We have a rental firm that hires camera drones to police, fire and broadcast crews, and they want a six-rotor one for live HD video. Their kit comes back wet, knocked about and packed by strangers. So a hirer has to set it up and take it apart with bare hands, and the firm has to swap a broken arm between two hires. Packed, no piece can be longer than 1.15 m. Flying, it has to fit a 1.65 m circle, propellers included. We'd sell about 150 a year at a middle price: it has to earn its keep, but nobody wants a toy.

Take-off mass with camera and batteries is 8.2 kg. It should stay up 40 minutes, hovering on about 1,000 W from 22.2 V six-cell packs, because they own the chargers. With the camera unit off it must lift 3 kg of other payload, and a flat touchdown at 2 m/s with that load mustn't bend anything. It flies in rain. They supply the camera: 59 wide, 41 high and 21 mm deep, about 75 g, with video and power sockets on one end and a 22 mm lens barrel 43 mm from that end, 4 mm above the middle. It has to swing 130° to each side, look from 30° up to straight down, and hold a level, steady picture.

For making it, we have our own machining, printing, paint and assembly, and the usual suppliers for plastics, castings, sheet metal, tube, rubber, gears, springs, electronics and stock composites. Nobody among them does composite lay-up, so don't count on that.

## Design

**What one rotor has to lift**

At 8.2 kg each rotor hovers at 8.2 × 9.81 / 6 = 13.4 N. The 3 kg payload governs. My masses (below) put that aircraft at 11.7 kg, or 19 N a rotor, and I want twice that in hand for gusts, so a rotor gives 38 N. That force acts 253 mm outside the arm's coupling and bends it with 9.6 N m. I also allow 10 N sideways at a motor.

**Six propellers in a 1.65 m circle**

On a hexagon, neighbouring motors are as far apart as the circle's radius. With 30 mm between tips, the limit allows a 560 mm radius and 530 mm propellers, which would cut ideal hover power by 11 %. But the arm outside its coupling grows from 253 to 313 mm and becomes (313/253)³ = 1.9 times as limp. I take a 500 mm radius and 470 mm propellers, 1.47 m over the tips.

At 38 N a 470 mm propeller needs about 360 W of ideal power. At 70 % efficiency that is 515 W, or 0.82 N m at 6,000 rpm. A direct-drive 5008 motor gives 0.85 N m peak, so the margin is thin and needs a thrust test. Two 696 ball bearings carry its shaft.

**A closed body without lay-up**

An open frame of plates and tubes is light, but every box on it would need its own rain cover. A closed body covers batteries and avionics together. Two injection-moulded halves would need costly tools for 150 a year and a seam through six arm stubs. I choose one hollow rotational moulding in PA6, 2.5 mm thick, with hatch and stubs machined afterwards.

Damp nylon has a modulus near 1 GPa against aluminium's 70, so the skin can't hold the arms still. Bonded 5052 sheet does that. At each arm an upright rib takes the lift into floor and rim, and a flat brace takes side load into a support ring. Both are 1.2 mm thick and sit in slots sawn in the arm's socket. Laser cutting needs no tooling. The decks are routed phenolic laminate, which doesn't conduct under boards and batteries.

**Arms a stranger can fit**

Folding arms stay attached, but each needs a hinge that flexes its leads, and a broken one means workshop time. Plug-in arms can be swapped by the hirer. A turned 6061 spigot enters its socket by 30 mm, and an M48 nut draws it home by hand. The first 8 mm of the nose is 0.4 mm under size, so an arm offered askew rights itself. A key lines the arm up before the power and signal plug meets. The key points up on anticlockwise arms and down on clockwise ones, so a wrong arm would hang upside down.

Arms and motor pods are investment castings in A356, which gives taper, bend and thin walls in one piece at 900 of each a year. The bored arm root has only a 1 mm wall, yet 9.5 N m on its 1,165 mm³ section modulus is 8 MPa. Stiffness sets the walls, not strength. The motor's seat is milled true to the tenon that aims the pod.

**Legs that give**

At 2 m/s, 11.7 kg brings 23.4 J, and its weight adds 3.8 J over an estimated 33 mm of leg travel. The force peaks at 2 × 27.2 / 0.033 = 1,650 N, or 412 N a foot. The foot stands 305 mm outside the cross tube, so the strut sees 126 N m. On Ø20 × 1 tube (270 mm³) that is 465 MPa. 6061 would bend; 7075-T6 yields at about 500 MPa, which leaves 7 % on an estimated travel, so it isn't yet shown to hold.

Retracting legs would clear the camera's view, but they add drives and mass to an aircraft that has none to spare. The legs are fixed, plug into two cross tubes and lock with wing screws from the outer side. Under the strut the screw's hole would lie where the tube is stretched: 41 mm along the 55 mm plugged in, 465 × 41 / 55 = 347 MPa is left, and a hole at least doubles it. At the side the hole's edge is only 2.25 mm off the unstrained middle of a tube of 10 mm radius, which makes 347 × 2.25 / 10 = 78 MPa, or 156 doubled. Shear peaks there instead: 126 N m taken up over 55 mm is 2,290 N, which on 60 mm² of thin tube makes 2 × 2,290 / 60 = 76 MPa at the side, and a hole's edge sees four times that, about 307 MPa. Both together make 463 MPa, just as close to 500, and the strut's 8° lean has still to be worked into that sum. The price is struts of two hands. The skids are stock carbon tube.

**A camera that hangs level**

Three alike hollow-shaft motors give pan, roll and tilt without gears, whose play would show in the picture. The 66 g tilt motor sits 36.5 mm to one side of the roll axis and the camera on the other. Together they leave 66 × 36.5 − 66 × 14.5 − 8 × 28 = 1,230 g·mm, or 0.012 N m, against 0.1 N m rated. The camera is centred on the tilt axis.

Leads go through the hollow pan and roll shafts, and the camera's own hang in free loops. Slip rings would allow endless pan, which nobody asked for; posts stop each axis before a lead is strained. The unit hangs on four rubber dampers, with two posts to catch it if they tear. The 20 mm gap at the dampers' lower screws is too low for finger and thumb, so taking the unit off there would need a spanner. Dampers and posts therefore have a 2 mm aluminium plate of their own, held by four wing screws in the belly's M4 cargo nuts, within reach at the hood's corners and 48 mm above its roof. Its hood is sintered nylon under an aluminium roof that spreads the transmitter's heat.

**Energy and wiring**

Two 17 Ah packs hold 755 Wh. Using 89 %, 1,000 W lasts 40 minutes. A third pack would add 1.4 kg, and three side by side won't pass the hatch.

Each pack has an 80 A fuse and an anti-spark plug. A heavy-copper board feeds each arm through a 40 A fuse, and three converters supply avionics, video and gimbal. The arms' wiring runs inside. Loops in the pod let the speed controller come out on its heat plate, still plugged in.

**Rain and the hatch**

A spun ring stands 5.5 mm above the rim. A spun flange in the lid squeezes a sponge strip by 2.5 of its 8 mm. The lid is vacuum-formed PC-ABS, so the GPS receiver sees through it. O-rings seal the arm couplings and the latch button. The pods drain instead of sealing, so their controllers are potted.

**Assembly and service**

The shell is machined and painted first. Then come belly plate, cross tubes, arm sockets, ribs with braces, and hatch ring. The gimbal is built on the bench and hung. Power board, avionics, support ring and battery deck go in through the hatch, with leads already soldered, so inside the leads are only plugged or screwed; the ring is bonded. Legs, arms and lid follow. The battery sockets sit on the support ring, so the deck lifts out with its packs and no lead.

**Against the brief**

- *8.2 kg:* missed. Body 1.55, arms 6 × 0.54, legs 0.72, avionics 0.38, batteries 2.8 and gimbal 0.77 make about 9.45 kg. Metal and nylon instead of laid-up composite cost this. The first remedy to work out is arms of stock carbon tube, but against castings of about 70 g each they save only some 6 × 0.03 = 0.2 kg of the 1.25 kg.
- *1,000 W and 40 minutes:* missed. Power rises as mass to the 1.5, so 9.45 kg takes about 1,240 W and flies about 33 minutes. 530 mm propellers would fill the circle to the last millimetre, so it needs stock 20 in ones (508 mm) on a 540 mm radius, arms stiffened for that reach and, at 0.82 × 508 / 470 = 0.89 N m, stronger motors. Before the mass that these add, that gives 1,240 × 470 / 508 = 1,147 W and 35 minutes; will the buyer accept what is then still missing in mass and time?
- *3 kg payload:* met for lift: 19 N a rotor takes 0.82 × 19 / 38 = 0.41 N m, inside the motor's 0.5 N m rating, for about 24 minutes. The reserve up to 38 N is to be tested. The gimbal comes off by hand, with four wing screws and a push-pull plug, and its four nuts take the other payload.
- *22.2 V packs:* met.
- *1.65 m circle:* met, 1.47 m, or 1.59 m with the 20 in propellers.
- *Bare hands, arm swaps, 1.15 m pieces:* met, with the propellers left on their arms; the longest is a leg, 1.005 m with its end plugs.
- *2 m/s landing:* not met yet; 465 MPa leaves little over in the strut, and 463 MPa hardly more at its screw hole. The cross tube is nearly as close to its limit: 412 N acting 319 mm outside its socket puts 445 MPa on the 295 mm³ left where it is bored out for the strut. A drop test must show whether the two hold or need thicker walls.
- *Rain:* to be tested, the pod plugs and the camera behind its open window first.
- *Knocks:* not shown; packed body, arms and gimbal need a drop test, and whatever bends or cracks a thicker wall.
- *Camera movement:* met in a level hover only, 150° each way, 35° up and 90° down. Tilt counts from the airframe, so more than 5° nose down costs the view 30° up, and nose up the one straight down. The tilt stop's horns must stand wider, with the leads' slack checked. The legs come into shot when it pans sideways, and the hood's upper edge and the front propellers when it looks up. That is open too: can the buyer's crews use such shots, or must the legs retract and the hood be cut back?
- *Steady picture:* to be tested. Some frame modes lie at an estimated 54 to 90 Hz, around the rotors' 64 to 71 Hz in hover, so propellers must be balanced, and arms or dampers changed if the picture still shakes.
- *Live HD video:* their 59 × 41 × 21 mm camera fits the cradle and feeds an HD transmitter; the link's range is to be tested.
- *150 a year:* met; the only injection mould makes the plug carriers, 1,800 a year.
- *Middle price:* not costed.

The video antenna's flexible tip hangs only about 2 mm above the floor and will brush grass, and the ground itself as the legs give. It needs a shorter whip or a higher jack before release.

The model that follows has no carbon-tube arms, larger rotors, thicker leg tubes, wider tilt stops or higher antenna tip yet. All three steps hold up its release:

1. Drop-test the legs with the 3 kg payload at the mass that step 2 settles.
2. Work out arms, rotors, tilt stops and the video antenna, and settle mass, flight time and the camera's view with the buyer.
3. Pass the thrust, rain, picture, video range and knock tests, and cost the aircraft.

design.py (build123d, millimetres) builds the pieces and their assembly, and ends with product, the parts list, where each made piece names the folder of its shop programs. Its other words: bodies: what moves as one, the first standing still; joins: how the copies of a body hold; joints: a tree, each at 0 in the pose drawn; after: joints that move first; stops: copies that meet at the end of a range; springs: their two ends; cables: drawn only; order: each copy with the way it comes from, and how far; show: about six seconds of the product at work; carries: the load of its use; yearly: how many are made in a year; spec: the ratings, loads, sizes and flows of such a product; drives: what moves each axis; tools: tool points with their payload; balances: it walks, flies, swims or balances. Part 1 of 4:

FILE: design.py
"""Hexacopter: a one-piece hollow body, six plug-in arms, arched legs and a three-axis camera gimbal."""

import functools
import math

from build123d import *


UP = (Align.CENTER, Align.CENTER, Align.MIN)
DOWN = (Align.CENTER, Align.CENTER, Align.MAX)
CUT = Mode.SUBTRACT
M3_CLEAR, M4_CLEAR, M25_CLEAR = 3.4, 4.5, 2.9
TAPPING_PILOT = 2.3
BOND, TENON_BOND = 0.15, 0.1  # glue lines: plain, and in the joints that aim a rotor

# Rotors: 1 is the front left one and turns anticlockwise; the others follow clockwise and alternate
MOTOR_R = 500
ARM_ANGLES = [240 - 60 * k for k in range(6)]
BLADE_ANGLES = [-33, 78, 23, -22, 102, 38]
ARM_Z = 464

BODY_R, WALL = 169, 2.5
SHOULDER_R, BILGE_R, CHINE_R = 68, 107, 12
RIM_H, BELLY_H = 46, 61
HATCH_R = 127
STUB_D, STUB_END, STUB_BLEND = 49, 230, 9
STUB_BORE, STUB_BORE_L = 45, 66  # bored out of the moulded wall
RIM_Z, BELLY_Z = ARM_Z + RIM_H, ARM_Z - BELLY_H
FLOOR_Z = BELLY_Z + WALL
LAMP_ANGLE, LAMP_D, LAMP_HOLE = 90, 12, 12.1
BUZZER_D, BUZZER_H, BUZZER_AT, BUZZER_HOLE = 23, 10, (0, -91), 10
OUTLET_AT, OUTLET_HOLE, DRAIN_AT, DRAIN_HOLE = (0, -68), 12.1, (0, 58), 3  # the payload's socket, and a drain that also vents the body
AERIALS, SMA_HOLE = [(x, 125) for x in (-47, 47)], 6.6

LID_R, LID_WALL, SKIRT_R = 151, 1.7, 70
CROWN_R, CROWN_H, DISH_H = 141, 23, 19
RIB_H, RIB_W, RIB_END, RIB_SLOPE, RIB_BLEND = 35, 96, 135, 58, 8
LID_GAP = 3
LID_Z = RIM_Z + LID_GAP
GPS_D, GPS_H, GPS_PAD_T = 46, 13, 2
GPS_Z = LID_Z + RIB_H - LID_WALL - GPS_PAD_T

# Hatch seal: a spun ring on the rim stands up against the rain, and a spun flange stiffens the lid's edge over the gasket
SPUN_ANGLE = 75
COAMING_R, COAMING_LIP, COAMING_OUT, COAMING_H, COAMING_T = 124, 4, 148, 5.5, 1
LID_FLANGE_R, LID_FLANGE_OUT, LID_FLANGE_H, LID_FLANGE_T, LID_FLANGE_LAP = 129, 146.1, 3.5, 0.8, 2.2
GASKET_R, GASKET_W, GASKET_T, HINGE_SEAL_T = 146, 6, 8, 6  # soft cellular EPDM, squeezed by 2.5, or 31 %, at about 10 kPa
GASKET_Z = RIM_Z + COAMING_T

# Lid hinge at the rear
LEAF_T, LEAF_W, LEAF_L, CURL_R, CURL_ANGLE = 1.2, 24, 22.5, 1.6, 270
HINGE_Y, HINGE_Z = 156, GASKET_Z + LEAF_T + CURL_R
HINGE_PIN_D, HINGE_PIN_L, FORK_ARC = 3, 40, 40
EAR_D, EAR_W, EAR_PLAY, TAIL_L, TAIL_ANGLE = 8, 7.7, 0.3, 9, 42
EAR_X = (LEAF_W + EAR_W) / 2 + EAR_PLAY
LEAF_HOLES = [(x, 136.5) for x in (-7, 7)]
LID_OPEN = 110
STAY_HOLES, STAY_HOLE, STAY_R, STAY_ANGLES = [(x, -47) for x in (-117, 117)], 2, 115, (150, 30)
GPS_TIE_AT, GPS_TIE_ANGLE = (22, 136), 55  # the GPS lead is tied under the rim and in the lid

# Lid latch at the front, as radii and heights in the lid: a sprung hook under the hatch ring's lip
LATCH_H, LATCH_TRAVEL, LATCH_CATCH, LATCH_GAP, LATCH_PLAY = 9, 6, 3.5, 1.5, 0.3
HOUSING_W, HOUSING_LEG, HOUSING_SCREW_X, HOUSING_ARC = 14, 4, 30, 24
HOOK_R, HOOK_L, HOOK_W, HOOK_RAMP = 128, 11.5, 12, 11
STRIKER_HOLES = [(x, -136) for x in (-15, 15)]
BUTTON_R, BUTTON_D, BUTTON_BORE, BUTTON_TAIL_D, BUTTON_HOLE, BUTTON_TIP = 155.5, 6, 6.1, 4.5, 6.6, 0.6
BUTTON_SEAL_AT, BUTTON_GROOVE_D, BUTTON_GROOVE_W = 14, 3.5, 2.1  # groove for an O-ring 3.5 x 1.5, squeezed 13 % and packed with silicone grease
LEAD_IN_AT, LEAD_IN_D, LEAD_IN_ANGLE, LEAD_IN_ROUND = 11.2, 6.8, 15, 1  # the O-ring's lead-in to ISO 3601-2, which starts behind the housing's slanted face
CLIP_GROOVE_D, CLIP_GROOVE_W, CLIP_T = 3.2, 0.65, 0.6  # groove for a DIN 6799 clip
LATCH_SPRING_D, LATCH_WIRE, LATCH_SPRING_L, LATCH_SPRING_FREE = 6.5, 0.7, 18, 22.5
BUTTON_L = BUTTON_R - HOOK_R
BUTTON_GROOVE = BUTTON_L + HOOK_L
SPRING_SEAT = BUTTON_GROOVE + CLIP_T + LATCH_SPRING_L
BUTTON_END = SPRING_SEAT + HOUSING_LEG + 1

PLATE_T, BELLY_PLATE_T, BELLY_PLATE_D, BELLY_PLATE_L = 2, 2, 276, 226
UNDER_Z = BELLY_Z - BELLY_PLATE_T
COLUMNS = [(x, y) for x in (-44, 44) for y in (-29, 29)]
LOWER_POST, UPPER_POST, DECK_POST = 10, 14, 22
BOARD_L, BOARD_W, BOARD_T = 120, 100, 2
BOARD_Z = FLOOR_Z + LOWER_POST
BOARD_TOP = BOARD_Z + BOARD_T
SHELF_L, SHELF_W, SHELF_Z = 124, 76, BOARD_TOP + UPPER_POST
SHELF_TOP = SHELF_Z + PLATE_T
DECK_Z, DECK_R = SHELF_TOP + DECK_POST, 122
DECK_TOP = DECK_Z + PLATE_T

FRAME_T, RING_T, RING_R, RING_W = 1.2, 1.5, 113, 18
RING_Z = DECK_Z - RING_T
BRACE_Z = RING_Z - FRAME_T
RIB_IN, RIB_WALL_R, RIB_GAP, RIB_FORK, RIB_ROOT, TAB_L = 98, 132, 1, (36, 24), 3, 6
BRACE_IN, BRACE_FOOT, BRACE_SHOULDER, BRACE_FORK = 106, (108, 50), (163, 24), 22

# Connections of the power board: two M5 terminals for each pole, an XT60 socket for each arm as (x, y, heading), and three regulated outlets
TERMINALS, TERMINAL, TERMINAL_PITCH, TERMINAL_HOLE, LUG_T, LUG_L = [(x, 43) for x in (-23, -9, 9, 23)], (11, 11, 6), 4.435, 1.85, 1.5, 20
XT60, XT60_PITCH, XT60_HOLE, XT60_EDGE, XT60_NOSE = (16, 15.8, 8.2), 7.2, 2.7, 8.5, 7
_end, _side = BOARD_W / 2 - XT60_EDGE, BOARD_L / 2 - XT60_EDGE
ARM_OUTLETS = [(-40, -_end, 270), (-_side, 0, 180), (-40, _end, 90), (40, _end, 90), (_side, 0, 0), (40, -_end, 270)]
OUTLET_5V, OUTLET_VIDEO, OUTLET_GIMBAL = (-16, -44), (-2, -44), (12, -44)

# Avionics and supply
PILOT, PILOT_PAD_T = (45, 70, 15), 3
RADIO, RADIO_X, RADIO_HOLES = (26, 48, 11), 45, 34
SENSOR, SENSOR_Y = (44, 22, 16), 96
FUSE, FUSE_X, FUSE_Y = (20, 56, 16), 76, 40
PACK, PACK_PAD_T, PACK_GAP = (74, 180, 58), 1.5, 1
PACK_Z = DECK_TOP + PACK_PAD_T
STRAP_W, STRAP_T, STRAP_Y = 20, 1.2, 54
STRAP_X = PACK[0] + PACK_GAP / 2
XT90, XT90_LUGS, XT90_LUG_T, XT90_AT = (11, 22, 20), 31, 4, [(x, -22) for x in (-88, 88)]

# Arm coupling, along the arm from the socket's mouth
MOUTH_R = 247
THREAD_D, THREAD_P, THREAD_L = 48, 1.5, 10.8
SEAL_GROOVE_D, SEAL_GROOVE_W, SEAL_SEAT_D = 46, 2.3, 48.5  # the thread's relief holds an O-ring 45 x 1.5, which the nut's skirt covers
SOCKET_L, SOCKET_FLANGE, SOCKET_SCREW, SOCKET_RING, RIB_SLOT_L = 60, 2.5, -38, -41, 15
SPIGOT_D, SPIGOT_L, SPIGOT_PLAY = 42, 30, 0.05  # H8/f7
NOSE_RELIEF, NOSE_L = 0.4, 8  # the nose runs under size, so that an arm that is offered askew rights itself
FLANGE_D, FLANGE_T, TAIL_END, SPIGOT_SCREW = 45.5, 2.5, 30.5, 27
KEY_D, KEY_L, KEY_AT, KEY_HOLE, NOTCH_W, NOTCH_L = 3, 6, -8, 3.1, 3.2, 10  # the key clocks the arm before the plugs meet
CARRIER_SEAT, CARRIER_L, CARRIER_WALL, CARRIER_LIP = 38, 12, 1.5, (40.6, 1.2)
CARRIER_FLOAT, CARRIER_PIN_D, CARRIER_PIN_HOLE, CARRIER_PIN_L, CARRIER_PIN_AT = 0.5, 2, 2.05, 6, -6
PLUG, PLUG_NOSE, PLUG_LEAD = (11, 21, 14), 8, 1
ARM_CARRIER_Z = -SPIGOT_L - CARRIER_LIP[1]
CARRIER_Z = ARM_CARRIER_Z - 0.8
COLLAR_D, COLLAR_L, COLLAR_LIP, COLLAR_SKIRT = 56, 19, 2.5, 4.5
LOCK_POCKET_D, LOCK_POCKET_H = 43.9, 1.2  # for an O-ring 40 x 1.5, which seals the nut's lip; the drag of both rings locks the nut

ARM_ROOT = MOUTH_R + FLANGE_T + BOND
ROOT_SCREW = MOUTH_R + SPIGOT_SCREW - ARM_ROOT
ARM_D, NECK_D, ARM_WALL, ARM_STRAIGHT = 40, 32, 1.3, 35
KNEE_R, KNEE_BEND, DIHEDRAL = 335, 270, 12.5
NECK_L, NECK_BLEND = 70, 6
ROOT_BORE, ROOT_SEAT, TIP_BORE, TIP_SEAT, CLOCK_HOLE = 38, 29, 30, 27, 3.1
TENON_D, TENON_L, TENON_BORE, TENON_CHAMFER, TENON_SCREWS, KEEL = TIP_BORE - 2 * TENON_BOND, 26, 27.4, 0.4, (7, 19), (6.5, 2.2)
POD_Z, POD_WALL, POD_DEPTH, POD_SLOPE = 540, 1.2, 57, 18
POD_ROWS = [(34.5, 0), (37.5, -16), (40, -34), (41.3, -54), (42, -80)]
NECK_Z = ARM_Z + (MOTOR_R - KNEE_R) * math.tan(math.radians(DIHEDRAL)) - POD_Z
SEAT_Z, SEAT_D, SEAT_H, SEAT_BORE, WEB_T, WEB_WINDOW, LEAD_R = -16, 33, 1, 12, 2, (27, 14), 24
HEAT_PLATE, HEAT_PLATE_T, HEAT_PLATE_X, LUG_D, LUG_H = (82, 78), 1, -0.5, 6.5, 4
HEAT_HOLES = [(36, 0), (-19, 31), (-19, -31)]
ESC, ESC_Y = (48, 26, 9), -10
POD_PLUG, POD_PLUG_NOSE, MOTOR_PLUG, SUPPLY_PLUG = (20, 14, 8), 7, (-12, 18), (12, 15)  # the controller's two sockets, as place and width

# Motor, from its foot: four M3 on a 25 circle below, a 4 pilot and two M3 at 12 above
MOTOR_HOLES_D, PROP_HOLES, PILOT_D = 25, 12, 4
MOTOR_H, BELL_D, STATOR_D, TUBE_D, TUBE_H = 29, 58, 50, 18, 21
SHAFT_D, BEARING_D, BEARING_W = 6, 15, 5
BEARING_ZS = (3, TUBE_H - BEARING_W)
CAP_D, CAP_T, CAP_DROP, CAP_SKIRT, CAP_BEND = 76, 0.8, 3.2, 3, 1.5
HUB_D, HUB_T, DISC_D, DISC_T = 24, 5, 20, 3
CAMBER, TIP_R = 0.04, 9
# Blade stations: radius, leading edge ahead and above, chord, thickness, angle
BLADE = [(10, 6, 2.5, 12, 4, 0), (35, 12.5, 5.5, 28, 4.5, 16), (60, 16, 7, 43, 3.9, 20), (85, 16.5, 7, 44, 3.4, 17), (110, 15.5, 6.5, 41, 3, 14),
         (135, 14, 6, 36.5, 2.6, 11.5), (160, 12, 5.5, 31, 2.2, 9.5), (185, 10, 5, 25.5, 1.8, 8), (210, 7.5, 4.5, 19.5, 1.4, 7), (235, 5, 4, 13, 1, 6.5)]

TRACK, SKID_L, SKID_D, SKID_Z, TUBE_WALL = 830, 1000, 12, 8, 1
TEE_Y, TEE_D, TEE_H, TEE_FLOOR, TEE_SLEEVE_L = 152, 24, 36, 16, 34
CROSS_Y, CROSS_Z, CROSS_D, CROSS_L, CROSS_WALL = 97, 388, 22, 220, 1.5
STRUT_D, STRUT_TOP_X = 20, 55
STRUT_SEAT, STRUT_SEAT_L = 20.25, CROSS_L / 2 - STRUT_TOP_X  # its floor stops the strut with the lock hole at the wing screw
STRUT_BENDS = [(364, 68), (200, 22)]  # radius, angle
LEAN = math.degrees(math.atan2(TEE_Y - CROSS_Y, CROSS_Z - SKID_Z))
STRUT_RISE = math.hypot(TEE_Y - CROSS_Y, CROSS_Z - SKID_Z) - TEE_FLOOR
(_r1, _a1), (_r2, _) = STRUT_BENDS
STRUT_FOOT = STRUT_RISE - _r2 - (_r1 - _r2) * math.sin(math.radians(_a1))
STRUT_HEAD = TRACK / 2 - STRUT_TOP_X - _r1 + (_r1 - _r2) * math.cos(math.radians(_a1))
LOCK_X, LEG_SOCKET_W, LEG_SOCKET_R, LEG_BOSS = 96, 16, UNDER_Z - CROSS_Z, 15.2
LEG_EAR_T, LEG_SCREWS, WING_SCREW_L, STRUT_HOLE = 8, (22, 33), 25, 4.5
LEG_HOLES = [(sx * LOCK_X, sy * (CROSS_Y - d)) for sy in (1, -1) for sx in (1, -1) for d in LEG_SCREWS]

# Gimbal
PAYLOAD_SQUARE, DAMPER_D, DAMPER_H, GIMBAL_PLATE_T, PAN_T = 80, 15, 25, 3, 1.5
PAYLOAD_HOLES = [(sx * PAYLOAD_SQUARE / 2, sy * PAYLOAD_SQUARE / 2) for sx in (-1, 1) for sy in (-1, 1)]
CARGO_HOLES, CARGO_HOLE = [(x, y) for x in (-56, 56) for y in (-56, 56)], 6  # four M4 that take the gimbal's mount, or a heavy payload without the dampers
MOUNT_T, MOUNT_W, MOUNT_SCREW_L, HEAD_ROOM = 2, 14, 10, 7  # the heads of the mount's M3 screws lie in holes of the belly plate
POST, SAFETY_L, SAFETY_HOLE, SAFETY_WASHER, SAFETY_POSTS = 5, 30, 9, (15, 3.2, 1), [(-25, 25), (25, -25)]  # two posts catch the gimbal if its dampers tear
PAN_STOPS, PAN_STOP_L, STOP_R, STOP_L = [(-19, -19), (19, 19)], 12, 24, 25  # posts stop each axis a little past its range, before a lead is strained
PAN_RANGE, ROLL_RANGE, TILT_RANGE, HORN_LEAD = 150, 40, (-90, 35), 17
SERVO_D, SERVO_H, SERVO_CASE, SERVO_BORE, SERVO_HOLES_D, CABLE_HOLE = 40, 20, 10, 8, 19, 10
MOUNT_Z = UNDER_Z - MOUNT_T
DAMPER_PLATE_Z = MOUNT_Z - DAMPER_H - GIMBAL_PLATE_T
PAN_Z = DAMPER_PLATE_Z - SERVO_H - PAN_T
HOOD_W, HOOD_L, HOOD_H, HOOD_R, HOOD_WALL, HOOD_EAVE = 140, 130, 106.5, 30, 1.6, 3
WINDOW_X, WINDOW_H = (-2, 61), 70
HOOD_HOLES = [(x, y) for x in (-57, 57) for y in (-52, 52)]
ANTENNA_AT = (-43, -55)
EYE_Y, EYE_Z = -26.5, 262  # where the roll and tilt axes cross
SHEET_T, SHEET_R = 2.5, 2.5
YOKE_Y, YOKE_H, YOKE_RIGHT, YOKE_BAR = 11, 30, 64, (5, 19)
# The roll bracket is a channel, screwed across two spacers between the cheeks of a second channel under the roof
CHANNEL_T, CHANNEL_R, CHANNEL_PLAY, SPACER_L = 2, 2, 0.1, 25
BRACKET_Y, BRACKET_FOOT, BRACKET_HEAD, BRACKET_CHEEK = YOKE_Y + SERVO_H, 15, 4.5, (11, 16)
BEAM_FRONT, BEAM_CHEEK = -14, (12, 29)
SPACER_Y, SPACER_DROPS = BRACKET_Y + 10, (12.5, 24.5)
BEAM_W = SPACER_L + 4 * CHANNEL_T + 2 * CHANNEL_PLAY
BRACKET_HOLES = [(x, SPACER_Y) for x in (-6, 6)]
CAMERA, CAMERA_LEFT, LENS_D, LENS_AT = (59, 21, 41), -15, 22, (28, 4)
CRADLE_WALL, CRADLE_BACK, CHEEK_T, POST_D = 4, 2.5, 4.5, 7
CAMERA_RIGHT = CAMERA_LEFT + CAMERA[0]
CAMERA_PAD, CAMERA_PAD_T = (52, 16), 2
CRADLE_Y = CAMERA[1] / 2 + 0.7 * CAMERA_PAD_T
POST_Z = (CAMERA[2] + POST_D) / 2 + 0.2
PORT_Z, PORT, ELBOW, ELBOW_ROOM = 13, (5, 3, 6.6), (6, 14, 10), 7.5  # the camera's micro-HDMI and USB ports, and room for their angled plugs
DISC_X = CAMERA_LEFT - ELBOW_ROOM
YOKE_LEFT = DISC_X - CRADLE_WALL - SERVO_H - SHEET_T
PIVOT_D, PIVOT_L, BUSH_D, BUSH_L, BUSH_FLANGE = 3, 16, 12, 14.5, 1.5
BUSH_GROOVE_D, BUSH_GROOVE_W, BUSH_GROOVE_AT = 9, 1.15, SHEET_T + 0.1  # groove for a DIN 6799 clip
VIDEO, VIDEO_AT, VIDEO_HOLES = (76, 40, 18), (0, -36), [(x, -47) for x in (-22, 22)]
DRIVER, DRIVER_AT, DRIVER_HOLES = (36, 36, 9), (-43, 12), [(-53, y) for y in (2, 22)]
USB_SUPPLY, USB_SUPPLY_AT = (26, 14, 8), (-37, 42)


def polar(r, angle):
    return r * math.cos(math.radians(angle)), r * math.sin(math.radians(angle))


SERVO_HOLES = [polar(SERVO_HOLES_D / 2, a) for a in (45, 135, 225, 315)]
MOTOR_HOLES = [polar(MOTOR_HOLES_D / 2, a) for a in (45, 135, 225, 315)]
DECK_HOLES = [polar(RING_R, a + 30) for a in ARM_ANGLES]
PROP_SCREWS = [(-PROP_HOLES / 2, 0), (PROP_HOLES / 2, 0)]
RADIO_SCREWS = [(x, y) for x in (-RADIO_X, RADIO_X) for y in (-RADIO_HOLES / 2, RADIO_HOLES / 2)]
XT90_SCREWS = [(x, y + s * XT90_LUGS / 2) for x, y in XT90_AT for s in (-1, 1)]
TERMINAL_PINS = [(x * TERMINAL_PITCH, y * TERMINAL_PITCH) for x in (-1, 0, 1) for y in (-1, 0, 1)]
XT60_PINS = [(0, s * XT60_PITCH / 2) for s in (1, -1)]  # plus on the flat side, minus on the chamfered one
TONGUE_R = MOUTH_R - SOCKET_L + RIB_SLOT_L - BOND
BRACE_DROP = ARM_Z - BRACE_Z - FRAME_T / 2
POD_FLOOR = Plane(Pos(0, 0, -POD_DEPTH) * Rot(0, -POD_SLOPE, 0))
NECK = Plane((0, 0, NECK_Z), x_dir=(0, 1, 0), z_dir=(-polar(1, DIHEDRAL)[0], 0, -polar(1, DIHEDRAL)[1]))


def turned(profile):
    """A solid of revolution about z from its (radius, height) corners."""
    with BuildPart() as part:
        with BuildSketch(Plane.XZ):
            with BuildLine():
                Polyline(*profile, close=True)
            make_face()
        revolve(axis=Axis.Z)
    return part.part


# ---------------------------------------------------------------- body


def body_section(inset):
    """Half the body's upright section, before its top and bottom are cut flat."""
    with BuildSketch() as section:
        with BuildLine():
            shoulder = JernArc((BODY_R - inset, 0), (0, 1), SHOULDER_R - inset, 60)
            bilge = JernArc((BODY_R - inset, 0), (0, -1), BILGE_R - inset, -45)
            Polyline(shoulder @ 1, (0, (shoulder @ 1).Y), (0, (bilge @ 1).Y), bilge @ 1)
        make_face()
    return section.sketch


@functools.cache
def body_form(inset=0):
    """The closed body with its six stubs, as the mould gives it, or the room inside it."""
    section = body_section(inset)
    with BuildPart() as form:
        with BuildSketch(Plane.YZ):
            add(section)
        revolve(axis=Axis.Z)
        with PolarLocations(STUB_END - inset, 6):
            Cylinder(STUB_D / 2 - inset, 90, rotation=(0, 90, 0), align=DOWN)
        fillet(form.edges().filter_by(GeomType.BSPLINE), STUB_BLEND + inset)
        split(bisect_by=Plane.XY.offset(RIM_H - inset), keep=Keep.BOTTOM)
        split(bisect_by=Plane.XY.offset(inset - BELLY_H), keep=Keep.TOP)
        fillet(form.faces().sort_by(Axis.Z)[0].edges(), CHINE_R - inset)
    return form.part


PLATE_HOLES = [(M3_CLEAR, COLUMNS), (M4_CLEAR, LEG_HOLES), (CARGO_HOLE, CARGO_HOLES), (OUTLET_HOLE, [OUTLET_AT]), (DRAIN_HOLE, [DRAIN_AT])]
FLOOR_HOLES = [*PLATE_HOLES, (SMA_HOLE, AERIALS), (BUZZER_HOLE, [BUZZER_AT])]
RIM_HOLES = LEAF_HOLES + STRIKER_HOLES


def make_body_shell():
    outside, room = body_form(), body_form(WALL)
    with BuildPart() as shell:
        add(outside)
        add(room, mode=CUT)
        with BuildSketch(Plane.XY.offset(RIM_H)):
            Circle(HATCH_R)
            with Locations(*RIM_HOLES):
                Circle(M3_CLEAR / 2)
        extrude(amount=-2 * WALL, mode=CUT)
        with PolarLocations(STUB_END, 6):
            Cylinder(STUB_BORE / 2, STUB_BORE_L, rotation=(0, 90, 0), align=DOWN, mode=CUT)
        with PolarLocations(MOUTH_R + SOCKET_SCREW, 6):
            Cylinder(CLOCK_HOLE / 2, 2 * STUB_D, mode=CUT)
        for d, places in FLOOR_HOLES:
            with Locations(*[(x, y, -BELLY_H) for x, y in places]):
                Cylinder(d / 2, 4 * WALL, mode=CUT)
        with PolarLocations(BODY_R, 1, LAMP_ANGLE):
            Cylinder(LAMP_HOLE / 2, 4 * WALL, rotation=(0, 90, 0), mode=CUT)
    return shell.part


def make_belly_plate():
    with BuildPart() as plate:
        with BuildSketch():
            Circle(BELLY_PLATE_D / 2)
            Rectangle(BELLY_PLATE_D, BELLY_PLATE_L, mode=Mode.INTERSECT)
            with GridLocations(200, 0, 2, 1):
                RectangleRounded(44, 84, 16, mode=CUT)
            with GridLocations(0, 182, 1, 2):
                SlotOverall(140, 22, mode=CUT)
            for d, places in [*PLATE_HOLES, (HEAD_ROOM, PAYLOAD_HOLES + SAFETY_POSTS)]:
                with Locations(*places):
                    Circle(d / 2, mode=CUT)
        extrude(amount=BELLY_PLATE_T)
    return plate.part


def make_floor_rib():
    """Takes an arm's lift into floor and rim; its tab locates brace and support ring.
    The bored stub and the socket's slot locate its tongue; its edge stands off the moulding's uneven inside, in a fillet of gap-filling adhesive."""
    section = body_section(WALL + RIB_GAP)
    floor, ledge, top = FLOOR_Z + RIB_GAP - ARM_Z, BRACE_Z - ARM_Z, RIM_H - WALL - RIB_GAP
    with BuildPart() as rib:
        with BuildSketch() as outline:
            add(section)
            with Locations((RIB_IN, floor)):
                Rectangle(BODY_R, top - floor, align=Align.MIN, mode=Mode.INTERSECT)
            fillet(outline.vertices().group_by(Axis.Y)[0].sort_by(Axis.X)[-1], CHINE_R - WALL)
            with Locations((TONGUE_R, 0)):
                Rectangle(TONGUE_R - RIB_WALL_R, STUB_BORE - 2 * BOND, align=(Align.MAX, Align.CENTER))
            fillet(outline.vertices().filter_by(lambda v: v.X < BODY_R and abs(abs(v.Y) - STUB_BORE / 2 + BOND) < 0.01), STUB_BLEND)
            chamfer(outline.vertices().group_by(Axis.X)[-1], 0.5)
            with Locations((TONGUE_R, 0)):
                SlotOverall(2 * RIB_FORK[0], RIB_FORK[1], mode=CUT)
            with Locations((0, ledge)):
                Rectangle(RIB_WALL_R, BODY_R, align=Align.MIN, mode=CUT)
            fillet(outline.vertices().filter_by(lambda v: abs(v.X - RIB_WALL_R) + abs(v.Y - ledge) < 0.01), RIB_ROOT)
            with Locations((RING_R, ledge)):
                Rectangle(TAB_L, FRAME_T + RING_T - 0.2, align=(Align.CENTER, Align.MIN))
            with Locations((123, (floor + ledge) / 2)):
                SlotOverall(32, 24, mode=CUT)
        extrude(amount=FRAME_T)
    return rib.part


def make_arm_brace():
    """Takes an arm's side load into the support ring, under which its foot is bonded; its fork passes the rib and the leads, and lies in the socket's slots."""
    tongue = math.sqrt((STUB_BORE / 2) ** 2 - (ARM_Z - BRACE_Z) ** 2) - BOND
    with BuildPart() as brace:
        with BuildSketch() as outline:
            Polygon((0, 0), (TONGUE_R, 0), (TONGUE_R, tongue), (BODY_R - 1, tongue), BRACE_SHOULDER, BRACE_FOOT, (0, BRACE_FOOT[1]), align=None)
            fillet(outline.vertices().filter_by(lambda v: 0 < v.X < BODY_R), 5)
            chamfer(outline.vertices().sort_by_distance((TONGUE_R, tongue, 0))[0], 0.5)
            with Locations((132, 22)):
                Circle(7, mode=CUT)
            mirror(about=Plane.XZ)
            Circle(BRACE_IN, mode=CUT)
            fillet(outline.vertices().group_by(Axis.X)[0], 2)
            with Locations((TONGUE_R, 0)):
                SlotOverall(2 * (TONGUE_R - RIB_WALL_R + RIB_ROOT + 0.5), BRACE_FORK, mode=CUT)
            with Locations((RING_R, 0)):
                SlotOverall(TAB_L + 2, FRAME_T + 2 * BOND, mode=CUT)
        extrude(amount=FRAME_T)
    return brace.part


def make_support_ring():
    """Two ears carry the battery sockets, so that the deck lifts out with no lead on it."""
    with BuildPart() as ring:
        with BuildSketch() as outline:
            Circle(RING_R + RING_W / 2)
            Circle(RING_R - RING_W / 2, mode=CUT)
            with Locations(*[(x + math.copysign(6, x), y) for x, y in XT90_AT]):
                RectangleRounded(32, XT90_LUGS + 11, 5)
            fillet(outline.vertices().filter_by(lambda v: abs(math.hypot(v.X, v.Y) - RING_R + RING_W / 2) < 0.01 and v.Y < -0.5), 3)
            with PolarLocations(RING_R, 6):
                SlotOverall(TAB_L + 2, FRAME_T + 2 * BOND, mode=CUT)
            with Locations(*DECK_HOLES):
                Circle(4.2 / 2, mode=CUT)
            with Locations(*XT90_AT):
                RectangleRounded(XT90[0] + 0.6, XT90[1] + 0.6, 1.5, mode=CUT)
            with Locations(*XT90_SCREWS):
                Circle(M3_CLEAR / 2, mode=CUT)
        extrude(amount=RING_T)
    return ring.part


def make_battery_deck():
    """Screwed to the support ring; under the packs it rests on four posts, which keep it off the flight controller."""
    with BuildPart() as deck:
        with BuildSketch():
            Circle(DECK_R)
            with Locations(*DECK_HOLES):
                Circle(M3_CLEAR / 2, mode=CUT)
            with GridLocations(2 * STRAP_X + STRAP_T, 2 * STRAP_Y, 2, 2):
                SlotOverall(STRAP_W + 4, 4, rotation=90, mode=CUT)
            with Locations(*XT90_AT):
                RectangleRounded(XT90[0] + 2, XT90_LUGS + 9, 4, mode=CUT)
            with GridLocations(24, 0, 3, 1):
                SlotOverall(76, 14, rotation=90, mode=CUT)
            with GridLocations(126, 0, 2, 1):
                SlotOverall(60, 14, rotation=90, mode=CUT)
            with GridLocations(24, 160, 5, 2):
                SlotOverall(22, 12, rotation=90, mode=CUT)
            with Locations((0, 100), (0, -100)):
                SlotOverall(44, 10, mode=CUT)
            with Locations((-90, 22), (90, 22)):
                SlotOverall(30, 12, rotation=90, mode=CUT)
        extrude(amount=PLATE_T)
    return deck.part


def make_avionics_plate():
    with BuildPart() as plate:
        with BuildSketch():
            RectangleRounded(SHELF_L, SHELF_W, 12)
            with Locations(*COLUMNS, *RADIO_SCREWS):
                Circle(M3_CLEAR / 2, mode=CUT)
            with GridLocations(2 * RADIO_X, 0, 2, 1):
                SlotOverall(22, 14, rotation=90, mode=CUT)
        extrude(amount=PLATE_T)
    return plate.part


def make_power_board():
    with BuildPart() as board:
        with BuildSketch():
            Rectangle(BOARD_L, BOARD_W)
            with Locations(*COLUMNS):
                Circle(3.2 / 2, mode=CUT)
            with Locations(*TERMINALS), Locations(*TERMINAL_PINS):
                Circle(TERMINAL_HOLE / 2, mode=CUT)
            with Locations(*[Pos(x, y) * Rot(0, 0, a) for x, y, a in ARM_OUTLETS]), Locations(*XT60_PINS):
                Circle(XT60_HOLE / 2, mode=CUT)
        extrude(amount=BOARD_T)
    return board.part


def make_pilot_pad():
    with BuildPart() as pad:
        with BuildSketch():
            RectangleRounded(PILOT[0] - 4, PILOT[1] - 4, 4)
        extrude(amount=PILOT_PAD_T)
    return pad.part


def make_battery_pad():
    with BuildPart() as pad:
        with BuildSketch():
            RectangleRounded(2 * PACK[0] - 6, 24, 4)
        extrude(amount=PACK_PAD_T)
    return pad.part


# ---------------------------------------------------------------- lid


def lid_skirt(inset):
    with BuildLine() as skirt:
        RadiusArc((CROWN_R - 0.7 * inset, CROWN_H - inset), (LID_R - inset, 0), SKIRT_R)
    return skirt.edge()


@functools.cache
def lid_form(inset):
    """A shallow dish on a rounded skirt, with an arched rib from front to rear that blends into it."""
    skirt = lid_skirt(inset)
    with BuildPart() as rib:
        with BuildSketch(Plane.YZ):
            with BuildLine():
                arch = ThreePointArc((-RIB_END, DISH_H - inset), (0, RIB_H - inset), (RIB_END, DISH_H - inset))
                Polyline(arch @ 1, (RIB_END, 10), (-RIB_END, 10), arch @ 0)
            make_face()
        extrude(amount=RIB_W, both=True)
        with BuildSketch(Plane.XZ.offset(-LID_R)):
            with Locations((0, 10)):
                Trapezoid(RIB_W - 2.3 * inset, RIB_H, RIB_SLOPE, align=(Align.CENTER, Align.MIN))
        extrude(amount=2 * LID_R, mode=Mode.INTERSECT)
        fillet(rib.edges().filter_by(lambda e: e.length > RIB_END and e.center().Z > DISH_H), 7 - inset)
    with BuildPart() as form:
        with BuildSketch(Plane.XZ) as section:
            with BuildLine():
                add(skirt)
                TangentArc((0, DISH_H - inset), skirt @ 0, tangent=(1, 0))
                Polyline(skirt @ 1, (0, 0), (0, DISH_H - inset))
            make_face()
            fillet(section.vertices().sort_by_distance(skirt @ 0)[0], 6 - inset)
        revolve(axis=Axis.Z)
        add(rib.part)
        fillet(form.edges(Select.NEW), RIB_BLEND + inset)
    return form.part


def skirt_screws(inset, share, x, angle):
    """Two places on the lid's skirt, x to each side of an angle; z points into the lid."""
    skirt = lid_skirt(inset)
    spot, heading = skirt @ share, skirt % share
    spread = math.degrees(math.asin(x / LID_R))
    return [Rot(0, 0, angle + s * spread) * Plane((spot.X, 0, spot.Y), (0, 1, 0), (heading.Y, 0, -heading.X)).location for s in (-1, 1)]


def fork_screws():
    """Their heads bear inside the skirt."""
    return skirt_screws(LID_WALL + 0.07, 0.62, EAR_X, 90)


def housing_screws():
    """Their heads bear outside, at each side of the button."""
    return [place * Rot(180, 0, 0) for place in skirt_screws(0, 0.55, HOUSING_SCREW_X, 270)]


def make_lid():
    outside, room, screws = lid_form(0), lid_form(LID_WALL), fork_screws() + housing_screws()
    with BuildPart() as lid:
        add(outside)
        add(room, mode=CUT)
        with Locations((0, -LID_R, LATCH_H)):
            Cylinder(BUTTON_HOLE / 2, 16, rotation=(90, 0, 0), mode=CUT)
        with Locations(*screws):
            Cylinder(3.2 / 2, 8, mode=CUT)
    return lid.part


def make_hinge_fork():
    """Bonded and screwed to the lid's skirt; the tails of its ears meet the body when the lid is open."""
    lid, screws, pin = lid_form(0), fork_screws(), Vector(HINGE_Y, HINGE_Z - LID_Z)
    with BuildPart() as fork:
        with BuildSketch(Plane.YZ.offset(-EAR_X), Plane.YZ.offset(EAR_X)):
            SlotCenterPoint(pin + Vector(polar(TAIL_L / 2, TAIL_ANGLE)), pin, EAR_D)
            Polygon((LID_R - 2, 1), pin, (HINGE_Y + 3, 8), (HINGE_Y - 2, 16), (LID_R - 9, 16), align=None)
            with Locations(pin):
                Circle(HINGE_PIN_D / 2 + 0.05, mode=CUT)
        extrude(amount=EAR_W / 2, both=True)
        with BuildSketch(Plane.YZ.rotated((0, 0, -FORK_ARC / 2))):
            Polygon((LID_R - 4, 6), (LID_R + 1.5, 6), (LID_R - 2, 16), (LID_R - 5.5, 20), (LID_R - 11, 20), align=None)
        revolve(axis=Axis.Z, revolution_arc=FORK_ARC)
        add(lid, mode=CUT)
        with Locations(*screws):
            Cylinder(TAPPING_PILOT / 2, 14, align=DOWN, mode=CUT)
    return fork.part


def make_gps_pad():
    with BuildPart() as pad:
        Cylinder(GPS_D / 2 - 4, GPS_PAD_T, align=UP)
    return pad.part


def spun_section(line, thick):
    """The wall between a line on the mandrel and the same line one thickness out."""
    inside, outside = line(0), line(thick)
    with BuildSketch() as section:
        with BuildLine():
            add([inside, outside])
            for end in (0, 1):
                Line(inside @ end, outside @ end)
        make_face()
    return section.sketch


def coaming_line(out):
    """The hatch ring's underside, or its top, from the lip to the edge of its foot."""
    rise, bend, (run, fall) = COAMING_H - COAMING_T, 2 * COAMING_T, polar(1, SPUN_ANGLE)
    with BuildLine() as line:
        lip = Line((COAMING_R, rise + out), (COAMING_R + COAMING_LIP, rise + out))
        brow = JernArc(lip @ 1, (1, 0), bend + out, -SPUN_ANGLE)
        wall = PolarLine(brow @ 1, (rise - (2 * bend + COAMING_T) * (1 - run)) / fall, -SPUN_ANGLE)
        heel = JernArc(wall @ 1, wall % 1, bend + COAMING_T - out, SPUN_ANGLE)
        Line(heel @ 1, (COAMING_OUT, out))
    return line.wire()


def make_hatch_ring():
    """Bonded on the rim, where it ties the heads of the six ribs together. Its foot carries gasket and hinge, and its lip is the latch's striker."""
    section = spun_section(coaming_line, COAMING_T)
    with BuildPart() as ring:
        with BuildSketch(Plane.XZ):
            add(section)
        revolve(axis=Axis.Z)
        for d, places in ((M3_CLEAR, RIM_HOLES), (STAY_HOLE, STAY_HOLES)):
            with Locations(*places):
                Cylinder(d / 2, COAMING_H, align=UP, mode=CUT)
    return ring.part


def lid_flange_line(out):
    """The lid flange's underside, or its top, from its bore to the edge of its lap."""
    with BuildLine() as line:
        land = Line((LID_FLANGE_R, LID_FLANGE_H + out), (LID_FLANGE_OUT, LID_FLANGE_H + out))
        bend = JernArc(land @ 1, (1, 0), 2 * LID_FLANGE_T + out, -SPUN_ANGLE)
        PolarLine(bend @ 1, LID_FLANGE_LAP, -SPUN_ANGLE)
    return line.wire()


def make_lid_flange():
    """Bonded all round in the lid's skirt, which it keeps round and so flat; it gives the gasket a broad land."""
    section = spun_section(lid_flange_line, LID_FLANGE_T)
    with BuildPart() as flange:
        with BuildSketch(Plane.XZ):
            add(section)
        revolve(axis=Axis.Z)
    return flange.part


def make_lid_gasket():
    """A stock strip, laid round the hatch ring from one side of the hinge leaf to the other."""
    with BuildPart() as gasket:
        with BuildSketch():
            Circle(GASKET_R)
            Circle(GASKET_R - GASKET_W, mode=CUT)
            with Locations((0, GASKET_R)):
                Rectangle(LEAF_W, 4 * GASKET_W, mode=CUT)
        extrude(amount=GASKET_T)
    return gasket.part


def make_hinge_seal():
    """Carries the gasket across the hinge leaf."""
    with BuildPart() as seal:
        with BuildSketch():
            Circle(GASKET_R)
            Circle(GASKET_R - GASKET_W, mode=CUT)
            with Locations((0, GASKET_R)):
                Rectangle(LEAF_W, 4 * GASKET_W, mode=Mode.INTERSECT)
        extrude(amount=HINGE_SEAL_T)
    return seal.part


def make_hinge_leaf():
    """Lies along x and curls up round the hinge pin at x = 0."""
    with BuildPart() as leaf:
        with BuildSketch():
            Rectangle(LEAF_L, LEAF_W, align=(Align.MAX, Align.CENTER))
            with Locations(*[(y - HINGE_Y, x) for x, y in LEAF_HOLES]):
                Circle(M3_CLEAR / 2, mode=CUT)
        extrude(amount=LEAF_T)
        revolve(leaf.faces().sort_by(Axis.X)[-1], Axis((0, 0, LEAF_T + CURL_R), (0, -1, 0)), CURL_ANGLE)
    return leaf.part


def make_latch_housing():
    """Bonded in the lid round the button's hole, and screwed by two wings; the bore in which the O-ring slides is reamed, behind a rounded lead-in."""
    room, screws, seat, stop = lid_form(LID_WALL + BOND), housing_screws(), SPRING_SEAT - BUTTON_R, HOOK_L + LATCH_TRAVEL - HOOK_R
    floor, roof = LID_FLANGE_H + LID_FLANGE_T + BOND, LATCH_H + HOOK_W / 2 + LATCH_PLAY
    mouth, bore = LEAD_IN_D / 2, BUTTON_BORE / 2
    throat = LEAD_IN_AT + (mouth - bore) / math.tan(math.radians(LEAD_IN_ANGLE))
    with BuildPart() as housing:
        with BuildSketch(Plane.YZ):
            Polygon((-LID_R, floor), (-HOOK_R, floor), (-HOOK_R, roof), (stop, roof), (stop, roof - 2.2), (seat, roof - 2.2), (seat, floor), (seat + HOUSING_LEG, floor), (seat + HOUSING_LEG, RIB_H), (-LID_R, RIB_H), align=None)
        extrude(amount=HOUSING_W / 2, both=True)
        with BuildSketch(Plane.YZ.rotated((0, 0, -HOUSING_ARC / 2))):
            Polygon((-LID_R, floor), (6 - LID_R, floor), (10 - LID_R, 13), (-LID_R, 13), align=None)
        revolve(axis=Axis.Z, revolution_arc=HOUSING_ARC)
        with Locations(*screws):
            Cylinder(4, 11, align=DOWN)
            Cylinder(TAPPING_PILOT / 2, 11, align=DOWN, mode=CUT)
        split(bisect_by=Plane.XY.offset(floor), keep=Keep.TOP)
        add(room, mode=Mode.INTERSECT)
        with BuildSketch(Plane((0, -BUTTON_R, LATCH_H))) as way_in:
            Polygon((0, 0), (mouth, 0), (mouth, LEAD_IN_AT), (bore, throat), (bore, BUTTON_L), (0, BUTTON_L), align=None)
            fillet(way_in.vertices().filter_by_position(Axis.Y, LEAD_IN_AT, throat), LEAD_IN_ROUND)
        revolve(axis=Axis((0, 0, LATCH_H), (0, 1, 0)), mode=CUT)
        with Locations(Pos(0, -BUTTON_R, LATCH_H) * Rot(-90, 0, 0)):
            Cylinder((BUTTON_TAIL_D + LATCH_PLAY) / 2, BUTTON_END, align=UP, mode=CUT)
    return housing.part


def make_latch_hook():
    """Its barb lies under the hatch ring's lip, and its ramp lets the lid be pushed shut."""
    back, shank, tip = HOOK_L - HOOK_R, LATCH_GAP - COAMING_R, -COAMING_R - LATCH_CATCH
    top, under, barb = LATCH_H + HOOK_W / 2, LID_FLANGE_H + LID_FLANGE_T, COAMING_H - COAMING_T - LID_GAP - 0.05
    with BuildPart() as hook:
        with BuildSketch(Plane.YZ) as side:
            Polygon((-HOOK_R, top), (-HOOK_R, under), (shank, under), (shank, barb), (tip, barb), (tip, barb - 1), (back - 4, barb - 1 - HOOK_RAMP), (back, barb - 1 - HOOK_RAMP), (back, top), align=None)
            fillet(side.vertices().filter_by(lambda v: abs(v.X - shank) < 0.01), 0.6)
        extrude(amount=HOOK_W / 2, both=True)
        with Locations((0, -HOOK_R, LATCH_H)):
            Cylinder((BUTTON_TAIL_D + LATCH_PLAY) / 2, HOOK_L, rotation=(-90, 0, 0), align=UP, mode=CUT)
    return hook.part


def make_latch_button():
    """Its tip is at z = 0; the hook sits between its shoulder and a clip, and an O-ring keeps the rain out."""
    with BuildPart() as button:
        Cylinder(BUTTON_D / 2, BUTTON_L, align=UP)
        chamfer(button.edges().sort_by(Axis.Z)[0], BUTTON_TIP)
        Cylinder(BUTTON_TAIL_D / 2, BUTTON_END, align=UP)
        chamfer(button.edges().sort_by(Axis.Z)[-1], 0.3)
        for d, start, width in ((BUTTON_GROOVE_D, BUTTON_SEAL_AT - BUTTON_GROOVE_W / 2, BUTTON_GROOVE_W), (CLIP_GROOVE_D, BUTTON_GROOVE, CLIP_GROOVE_W)):
            with BuildSketch(Plane.XY.offset(start)):
                Circle(BUTTON_D)
                Circle(d / 2, mode=CUT)
            extrude(amount=width, mode=CUT)
    return button.part


def make_latch_spring():
    return tube(LATCH_SPRING_D, LATCH_SPRING_D - 2 * LATCH_WIRE, LATCH_SPRING_L)


def tube(outside, bore, length):
    with BuildPart() as part:
        with BuildSketch():
            Circle(outside / 2)
            Circle(bore / 2, mode=CUT)
        extrude(amount=length)
    return part.part


# ---------------------------------------------------------------- arm coupling

_stub, _seal = STUB_END - MOUTH_R, -THREAD_L - SEAL_GROOVE_W
_sleeve, _bore, _ring = STUB_BORE / 2 - BOND, SPIGOT_D / 2, CARRIER_SEAT / 2 - BOND + CARRIER_FLOAT
SOCKET_THREAD_END = [(THREAD_D / 2 - 1.1, 0), (THREAD_D / 2, -1.1), (THREAD_D / 2, -THREAD_L), (SEAL_GROOVE_D / 2, -THREAD_L), (SEAL_GROOVE_D / 2, _seal), (THREAD_D / 2, _seal),
                     (THREAD_D / 2, _stub + SOCKET_FLANGE), (STUB_D / 2, _stub + SOCKET_FLANGE), (STUB_D / 2, _stub)]
SOCKET_SLEEVE = [(_sleeve, _stub), (_sleeve, 0.4 - SOCKET_L), (_sleeve - 0.4, -SOCKET_L)]
SOCKET_BORE = [(_bore + 0.5, 0), (_bore, -1.2), (_bore, CARRIER_Z - CARRIER_LIP[1]), (_ring, CARRIER_Z - CARRIER_LIP[1])]
SOCKET_BACK_BORE = [(_bore, -SOCKET_L), (_bore, SOCKET_RING), (_ring, SOCKET_RING)]

_fit, _nose, _tail, _seat = (SPIGOT_D - SPIGOT_PLAY) / 2, (SPIGOT_D - NOSE_RELIEF) / 2, ROOT_BORE / 2 - TENON_BOND, CARRIER_SEAT / 2
SPIGOT_NOSE = [(_nose - 0.5, -SPIGOT_L), (_nose, 1 - SPIGOT_L), (_nose, NOSE_L - SPIGOT_L), (_fit, NOSE_L + 1.5 - SPIGOT_L), (_fit, 0), (FLANGE_D / 2, 0), (FLANGE_D / 2, FLANGE_T)]
SPIGOT_TAIL = [(_tail, FLANGE_T), (_tail, TAIL_END - 0.6), (_tail - 0.6, TAIL_END)]
SPIGOT_BORE = [(_seat + 0.3, -SPIGOT_L), (_seat, 0.3 - SPIGOT_L), (_seat, -1.5), (_tail - 1, 0), (_tail - 1, SPIGOT_SCREW - 4.5), (_tail - 3, SPIGOT_SCREW - 2.5), (_tail - 3, TAIL_END)]
KEY_FOOT = FLANGE_D / 2 - KEY_L
CARRIER_PIN_Z = ARM_CARRIER_Z - CARRIER_PIN_AT

_front, _back = FLANGE_T + COLLAR_LIP, FLANGE_T + COLLAR_LIP - COLLAR_L
_thread_start, _thread_end = _back + COLLAR_SKIRT, -0.5
COLLAR_OUTSIDE = [(COLLAR_D / 2 - 0.8, _back), (COLLAR_D / 2, _back + 0.8), (COLLAR_D / 2, _front - 3), (COLLAR_D / 2 - 3, _front)]
COLLAR_SKIRT_BORE = [(SEAL_SEAT_D / 2 + 0.4, _back), (SEAL_SEAT_D / 2, _back + 1), (SEAL_SEAT_D / 2, _thread_start)]
COLLAR_INSIDE = [(THREAD_D / 2, _thread_start), (THREAD_D / 2, _thread_end), (THREAD_D / 2 + 0.3, _thread_end), (THREAD_D / 2 + 0.3, FLANGE_T),
                 (LOCK_POCKET_D / 2, FLANGE_T), (LOCK_POCKET_D / 2, FLANGE_T + LOCK_POCKET_H), (ARM_D / 2 + 0.3, FLANGE_T + LOCK_POCKET_H), (ARM_D / 2 + 0.3, _front)]

def make_arm_socket():
    """Bonded and screwed in a stub; M48 x 1.5 outside, a notch for the arm's key, and slots behind for rib and brace, with the key up or down."""
    blank = turned(SOCKET_THREAD_END + SOCKET_SLEEVE + SOCKET_BACK_BORE + SOCKET_BORE[::-1])
    with BuildPart() as socket:
        add(blank)
        Box(THREAD_D, NOTCH_W, NOTCH_L, align=(Align.MIN, Align.CENTER, Align.MAX), mode=CUT)
        with Locations((0, 0, -SOCKET_L)):
            Box(STUB_D, FRAME_T + 2 * BOND, RIB_SLOT_L, align=UP, mode=CUT)
            with GridLocations(2 * BRACE_DROP, 0, 2, 1):
                Box(FRAME_T + 2 * BOND, STUB_D, RIB_SLOT_L, align=UP, mode=CUT)
        with Locations((0, 0, SOCKET_SCREW)):
            Cylinder(3 / 2, STUB_D, rotation=(0, 90, 0), mode=CUT)
    return socket.part


def make_arm_spigot():
    """Bonded and screwed in an arm; carries the key, and the plug's carrier on a pin."""
    blank = turned(SPIGOT_NOSE + SPIGOT_TAIL + SPIGOT_BORE[::-1])
    with BuildPart() as spigot:
        add(blank)
        with Locations((0, 0, KEY_AT)):
            Cylinder(KEY_HOLE / 2, SPIGOT_D, rotation=(0, 90, 0), align=UP, mode=CUT)
        with Locations((0, 0, CARRIER_PIN_Z)):
            Cylinder(CARRIER_PIN_HOLE / 2, SPIGOT_D, rotation=(-90, 0, 0), align=UP, mode=CUT)
        with Locations((0, 0, SPIGOT_SCREW)):
            Cylinder(3 / 2, ARM_D, rotation=(0, 90, 0), mode=CUT)
    return spigot.part


def make_collar_nut():
    return turned(COLLAR_OUTSIDE + (COLLAR_SKIRT_BORE + COLLAR_INSIDE)[::-1])


def carrier_moulding():
    rim, (lip_d, lip_t), wall = CARRIER_SEAT / 2 - BOND, CARRIER_LIP, CARRIER_WALL
    with BuildPart() as carrier:
        with Locations((0, 0, -lip_t)):
            Cone(rim - 0.15, rim, CARRIER_L - lip_t, align=DOWN)
        Cylinder(lip_d / 2, lip_t, align=DOWN)
        with Locations((0, 0, -wall)):
            Cone(rim - wall + 0.05, rim - wall - 0.15, CARRIER_L - wall, align=DOWN, mode=CUT)
        fillet(carrier.edges().filter_by(GeomType.CIRCLE).sort_by(SortBy.RADIUS)[0], 0.7)
        with BuildSketch():
            Rectangle(PLUG[0] + 2 * wall + 0.5, PLUG[1] + 2 * wall + 0.5)
        extrude(amount=-CARRIER_L, taper=1)
        with BuildSketch(Plane.XY.offset(-CARRIER_L)):
            Rectangle(PLUG[0] + 0.35, PLUG[1] + 0.35)
        extrude(amount=CARRIER_L, taper=0.6, mode=CUT)
    return carrier.part


def make_plug_carrier():
    """Either half of the arm's connector is potted in it, flush with its face. In the spigot it is pinned and bonded; in the socket it floats on the tips of the stub screws, and lets the air pass."""
    moulding = carrier_moulding()
    with BuildPart() as carrier:
        add(moulding)
        with Locations((0, 0, SOCKET_SCREW - CARRIER_Z)), PolarLocations(CARRIER_SEAT / 2, 2):
            Cylinder(3 / 2 + CARRIER_FLOAT, 8, rotation=(0, 90, 0), mode=CUT)
        with Locations((0, -CARRIER_SEAT / 2, CARRIER_PIN_AT)):
            Cylinder(CARRIER_PIN_HOLE / 2, 8, rotation=(90, 0, 0), mode=CUT)
    return carrier.part


# ---------------------------------------------------------------- arm and pod


@functools.cache
def arm_line():
    """The arm's centre line, from its root to the pod's neck."""
    end = NECK.origin + NECK.z_dir * NECK_L + Vector(MOTOR_R - ARM_ROOT, 0, POD_Z - ARM_Z)
    with BuildLine() as line:
        FilletPolyline((0, 0, 0), (KNEE_R - ARM_ROOT, 0, 0), end, radius=KNEE_BEND)
    return line.wire()


def arm_plane(s):
    t = s / arm_line().length
    return Plane(arm_line() @ t, x_dir=(0, 1, 0), z_dir=arm_line() % t)


def arm_radius(share):
    """The taper, from the end of the straight root to the tip."""
    return (ARM_D - (ARM_D - NECK_D) * share**1.4) / 2


ARM_L = arm_line().length - BOND
ARM_TIP = arm_plane(ARM_L)


@functools.cache
def arm_form(inset=0):
    """The solid arm, or the room inside it."""
    with BuildPart() as form:
        for k in range(9):
            with BuildSketch(arm_plane(ARM_STRAIGHT + (ARM_L - ARM_STRAIGHT) * k / 8)):
                Circle(arm_radius(k / 8) - inset)
        loft()
        with BuildSketch(Plane.YZ):
            Circle(ARM_D / 2 - inset)
        extrude(amount=ARM_STRAIGHT)
    return form.part


def arm_room(stock=0):
    """The hollow with its two seats, as bored or, with stock, as cast."""
    hollow, behind = arm_form(ARM_WALL), ARM_TIP.offset(-TIP_SEAT - 3)
    with BuildPart() as room:
        add(hollow)
        split(bisect_by=behind, keep=Keep.BOTTOM)
        split(bisect_by=Plane.YZ.offset(ROOT_SEAT), keep=Keep.TOP)
        Cylinder(ROOT_BORE / 2 - stock, ROOT_SEAT, rotation=(0, 90, 0), align=UP)
        with Locations(behind):
            Cone(TIP_BORE / 2 + 0.5, TIP_BORE / 2 - stock, 3, align=UP)
        with Locations(ARM_TIP):
            Cylinder(TIP_BORE / 2 - stock, TIP_SEAT, align=DOWN)
    return room.part


def tenon_screws():
    """Under the arm's tip, in the pod's frame: where the heads bear; z points out."""
    seats = [(arm_radius(1 - (s + 2.85) / (ARM_L - ARM_STRAIGHT)), NECK_L + s) for s in TENON_SCREWS]
    return [NECK.location * Pos(0, r, z) * Rot(-90, 0, 0) for r, z in seats]


ARM_TO_POD = Pos(MOTOR_R - ARM_ROOT, 0, POD_Z - ARM_Z)


def make_arm():
    """Its root and tip are bored, and its four screw holes drilled, in one jig; the screws clock spigot and pod."""
    outside, room, screws = arm_form(), arm_room(), tenon_screws()
    with BuildPart() as arm:
        add(outside)
        add(room, mode=CUT)
        with Locations((ROOT_SCREW, 0)):
            Cylinder(CLOCK_HOLE / 2, 2 * ARM_D, mode=CUT)
        with Locations(*[ARM_TO_POD * screw for screw in screws]):
            Cylinder(CLOCK_HOLE / 2, 8, mode=CUT)
    return arm.part


def pod_barrel(inset):
    with BuildPart() as barrel:
        with BuildSketch(Plane.XZ):
            with BuildLine():
                side = Spline(*[(r - inset, z) for r, z in POD_ROWS])
                Polyline(side @ 1, (0, POD_ROWS[-1][1]), (0, 0), side @ 0)
            make_face()
        revolve(axis=Axis.Z)
    return barrel.part


@functools.cache
def pod_form(inset=0):
    """The barrel with its neck, before the floor is cut, or the room inside it."""
    barrel = pod_barrel(inset)
    with BuildPart() as form:
        add(barrel)
        with Locations(NECK):
            Cylinder(NECK_D / 2 - inset, NECK_L, align=UP)
        fillet(form.edges().filter_by(GeomType.BSPLINE).filter_by(lambda e: e.center().X < -30), NECK_BLEND + inset)
    return form.part


@functools.cache
def pod_casting(stock=0):
    """The barrel with the motor's web, the lugs for the heat plate and the tenon; stock lies on the seat and the tenon."""
    outside, room, inside, web = pod_form(), pod_form(POD_WALL), pod_barrel(POD_WALL / 2), SEAT_Z - SEAT_H
    with BuildPart() as above:
        add(room)
        split(bisect_by=Plane.XY.offset(web), keep=Keep.TOP)
        fillet(above.faces().sort_by(Axis.Z)[0].edges(), 0.8)
    with BuildPart() as below:
        add(room)
        split(bisect_by=Plane.XY.offset(web - WEB_T), keep=Keep.BOTTOM)
        fillet(below.faces().sort_by(Axis.Z)[-1].edges(), 0.8)
    with BuildPart() as lugs:
        with BuildSketch(POD_FLOOR.offset(HEAT_PLATE_T)):
            for x, y in HEAT_HOLES:
                SlotCenterPoint((1.2 * x, 1.2 * y), (x, y), LUG_D)
        extrude(amount=LUG_H)
        add(inside, mode=Mode.INTERSECT)
    with BuildPart() as pod:
        add(outside)
        add([above.part, below.part], mode=CUT)
        split(bisect_by=POD_FLOOR, keep=Keep.TOP)
        add(lugs.part)
        with BuildSketch(Plane.XY.offset(web)), PolarLocations(LEAD_R + 1, 4):
            SlotOverall(*WEB_WINDOW, rotation=90)
        extrude(amount=-WEB_T, mode=CUT)
        with Locations((0, 0, web)):
            Cylinder(SEAT_D / 2, SEAT_H + stock, align=UP)
        with Locations(NECK.offset(NECK_L - 3)):
            Cylinder(NECK_D / 2 - POD_WALL / 2, 3, align=UP)
            Cone(NECK_D / 2 - POD_WALL, TENON_BORE / 2, 3, align=UP, mode=CUT)
        with BuildSketch(NECK.offset(NECK_L)) as tenon:
            Circle(TENON_D / 2 + stock)
            Circle(TENON_BORE / 2, mode=CUT)
            with Locations((0, TENON_BORE / 2 - KEEL[1])):
                Rectangle(KEEL[0], KEEL[1], align=(Align.CENTER, Align.MIN))
            fillet(tenon.vertices().filter_by(lambda v: abs(abs(v.X) - KEEL[0] / 2) < 0.01), 0.6)
        extrude(amount=TENON_L)
    return pod.part


def make_pod():
    """The motor stands on a seat that is milled true to the tenon; the pod is open at the top for the motor and at its sloping floor for the heat plate."""
    casting, screws = pod_casting(), tenon_screws()
    with BuildPart() as pod:
        add(casting)
        chamfer(pod.edges().filter_by(GeomType.CIRCLE).filter_by(lambda e: abs(e.radius - TENON_D / 2) < 0.01).sort_by(Axis.X)[0], TENON_CHAMFER)
        with BuildSketch(Plane.XY.offset(SEAT_Z)):
            Circle(SEAT_BORE / 2)
            with Locations(*MOTOR_HOLES):
                Circle(M3_CLEAR / 2)
        extrude(amount=-SEAT_H - WEB_T, mode=CUT)
        with Locations(POD_FLOOR.offset(HEAT_PLATE_T)), Locations(*HEAT_HOLES):
            Cylinder(3 / 2, LUG_H, align=UP, mode=CUT)
        with Locations(*screws):
            Cylinder(3 / 2, 8, align=DOWN, mode=CUT)
    return pod.part


def make_heat_plate():
    """Leads the speed controller's heat to the rotor's wash and into the pod, which drains through the gap round it."""
    with BuildPart() as plate:
        with BuildSketch():
            with Locations((HEAT_PLATE_X, 0)):
                SlotOverall(*HEAT_PLATE)
            with Locations(*HEAT_HOLES):
                Circle(M3_CLEAR / 2, mode=CUT)
        extrude(amount=HEAT_PLATE_T)
    return plate.part


def cap_line(out):
    """The cap's inside, or its outside, from the middle to the skirt's edge."""
    rim, flat = CAP_D / 2 - CAP_T, HUB_D / 2 + 1
    dome = ((rim - CAP_BEND - flat) ** 2 + CAP_DROP**2) / (2 * CAP_DROP)
    slope = math.degrees(math.asin((rim - CAP_BEND - flat) / dome))
    with BuildLine() as line:
        seat = Line((PILOT_D / 2 + 0.1, out), (flat, out))
        crown = JernArc(seat @ 1, (1, 0), dome + CAP_BEND + out, -slope)
        bend = JernArc(crown @ 1, crown % 1, CAP_BEND + out, slope - 90)
        Line(bend @ 1, ((bend @ 1).X, -CAP_DROP - CAP_BEND - CAP_SKIRT))
    return line.wire()


def make_rain_cap():
    """Turns with the bell and overhangs the pod's mouth; it is metal, since the propeller is clamped through it."""
    section = spun_section(cap_line, CAP_T)
    with BuildPart() as cap:
        with BuildSketch(Plane.XZ):
            add(section)
        revolve(axis=Axis.Z)
        with Locations(*PROP_SCREWS):
            Cylinder(M3_CLEAR / 2, CAP_T, align=UP, mode=CUT)
    return cap.part


def make_clamp_disc():
    with BuildPart() as disc:
        with BuildSketch():
            Circle(DISC_D / 2)
            Circle(PILOT_D / 2 + 0.1, mode=CUT)
            with Locations(*PROP_SCREWS):
                Circle(3.2 / 2, mode=CUT)
        extrude(amount=DISC_T)
    return disc.part
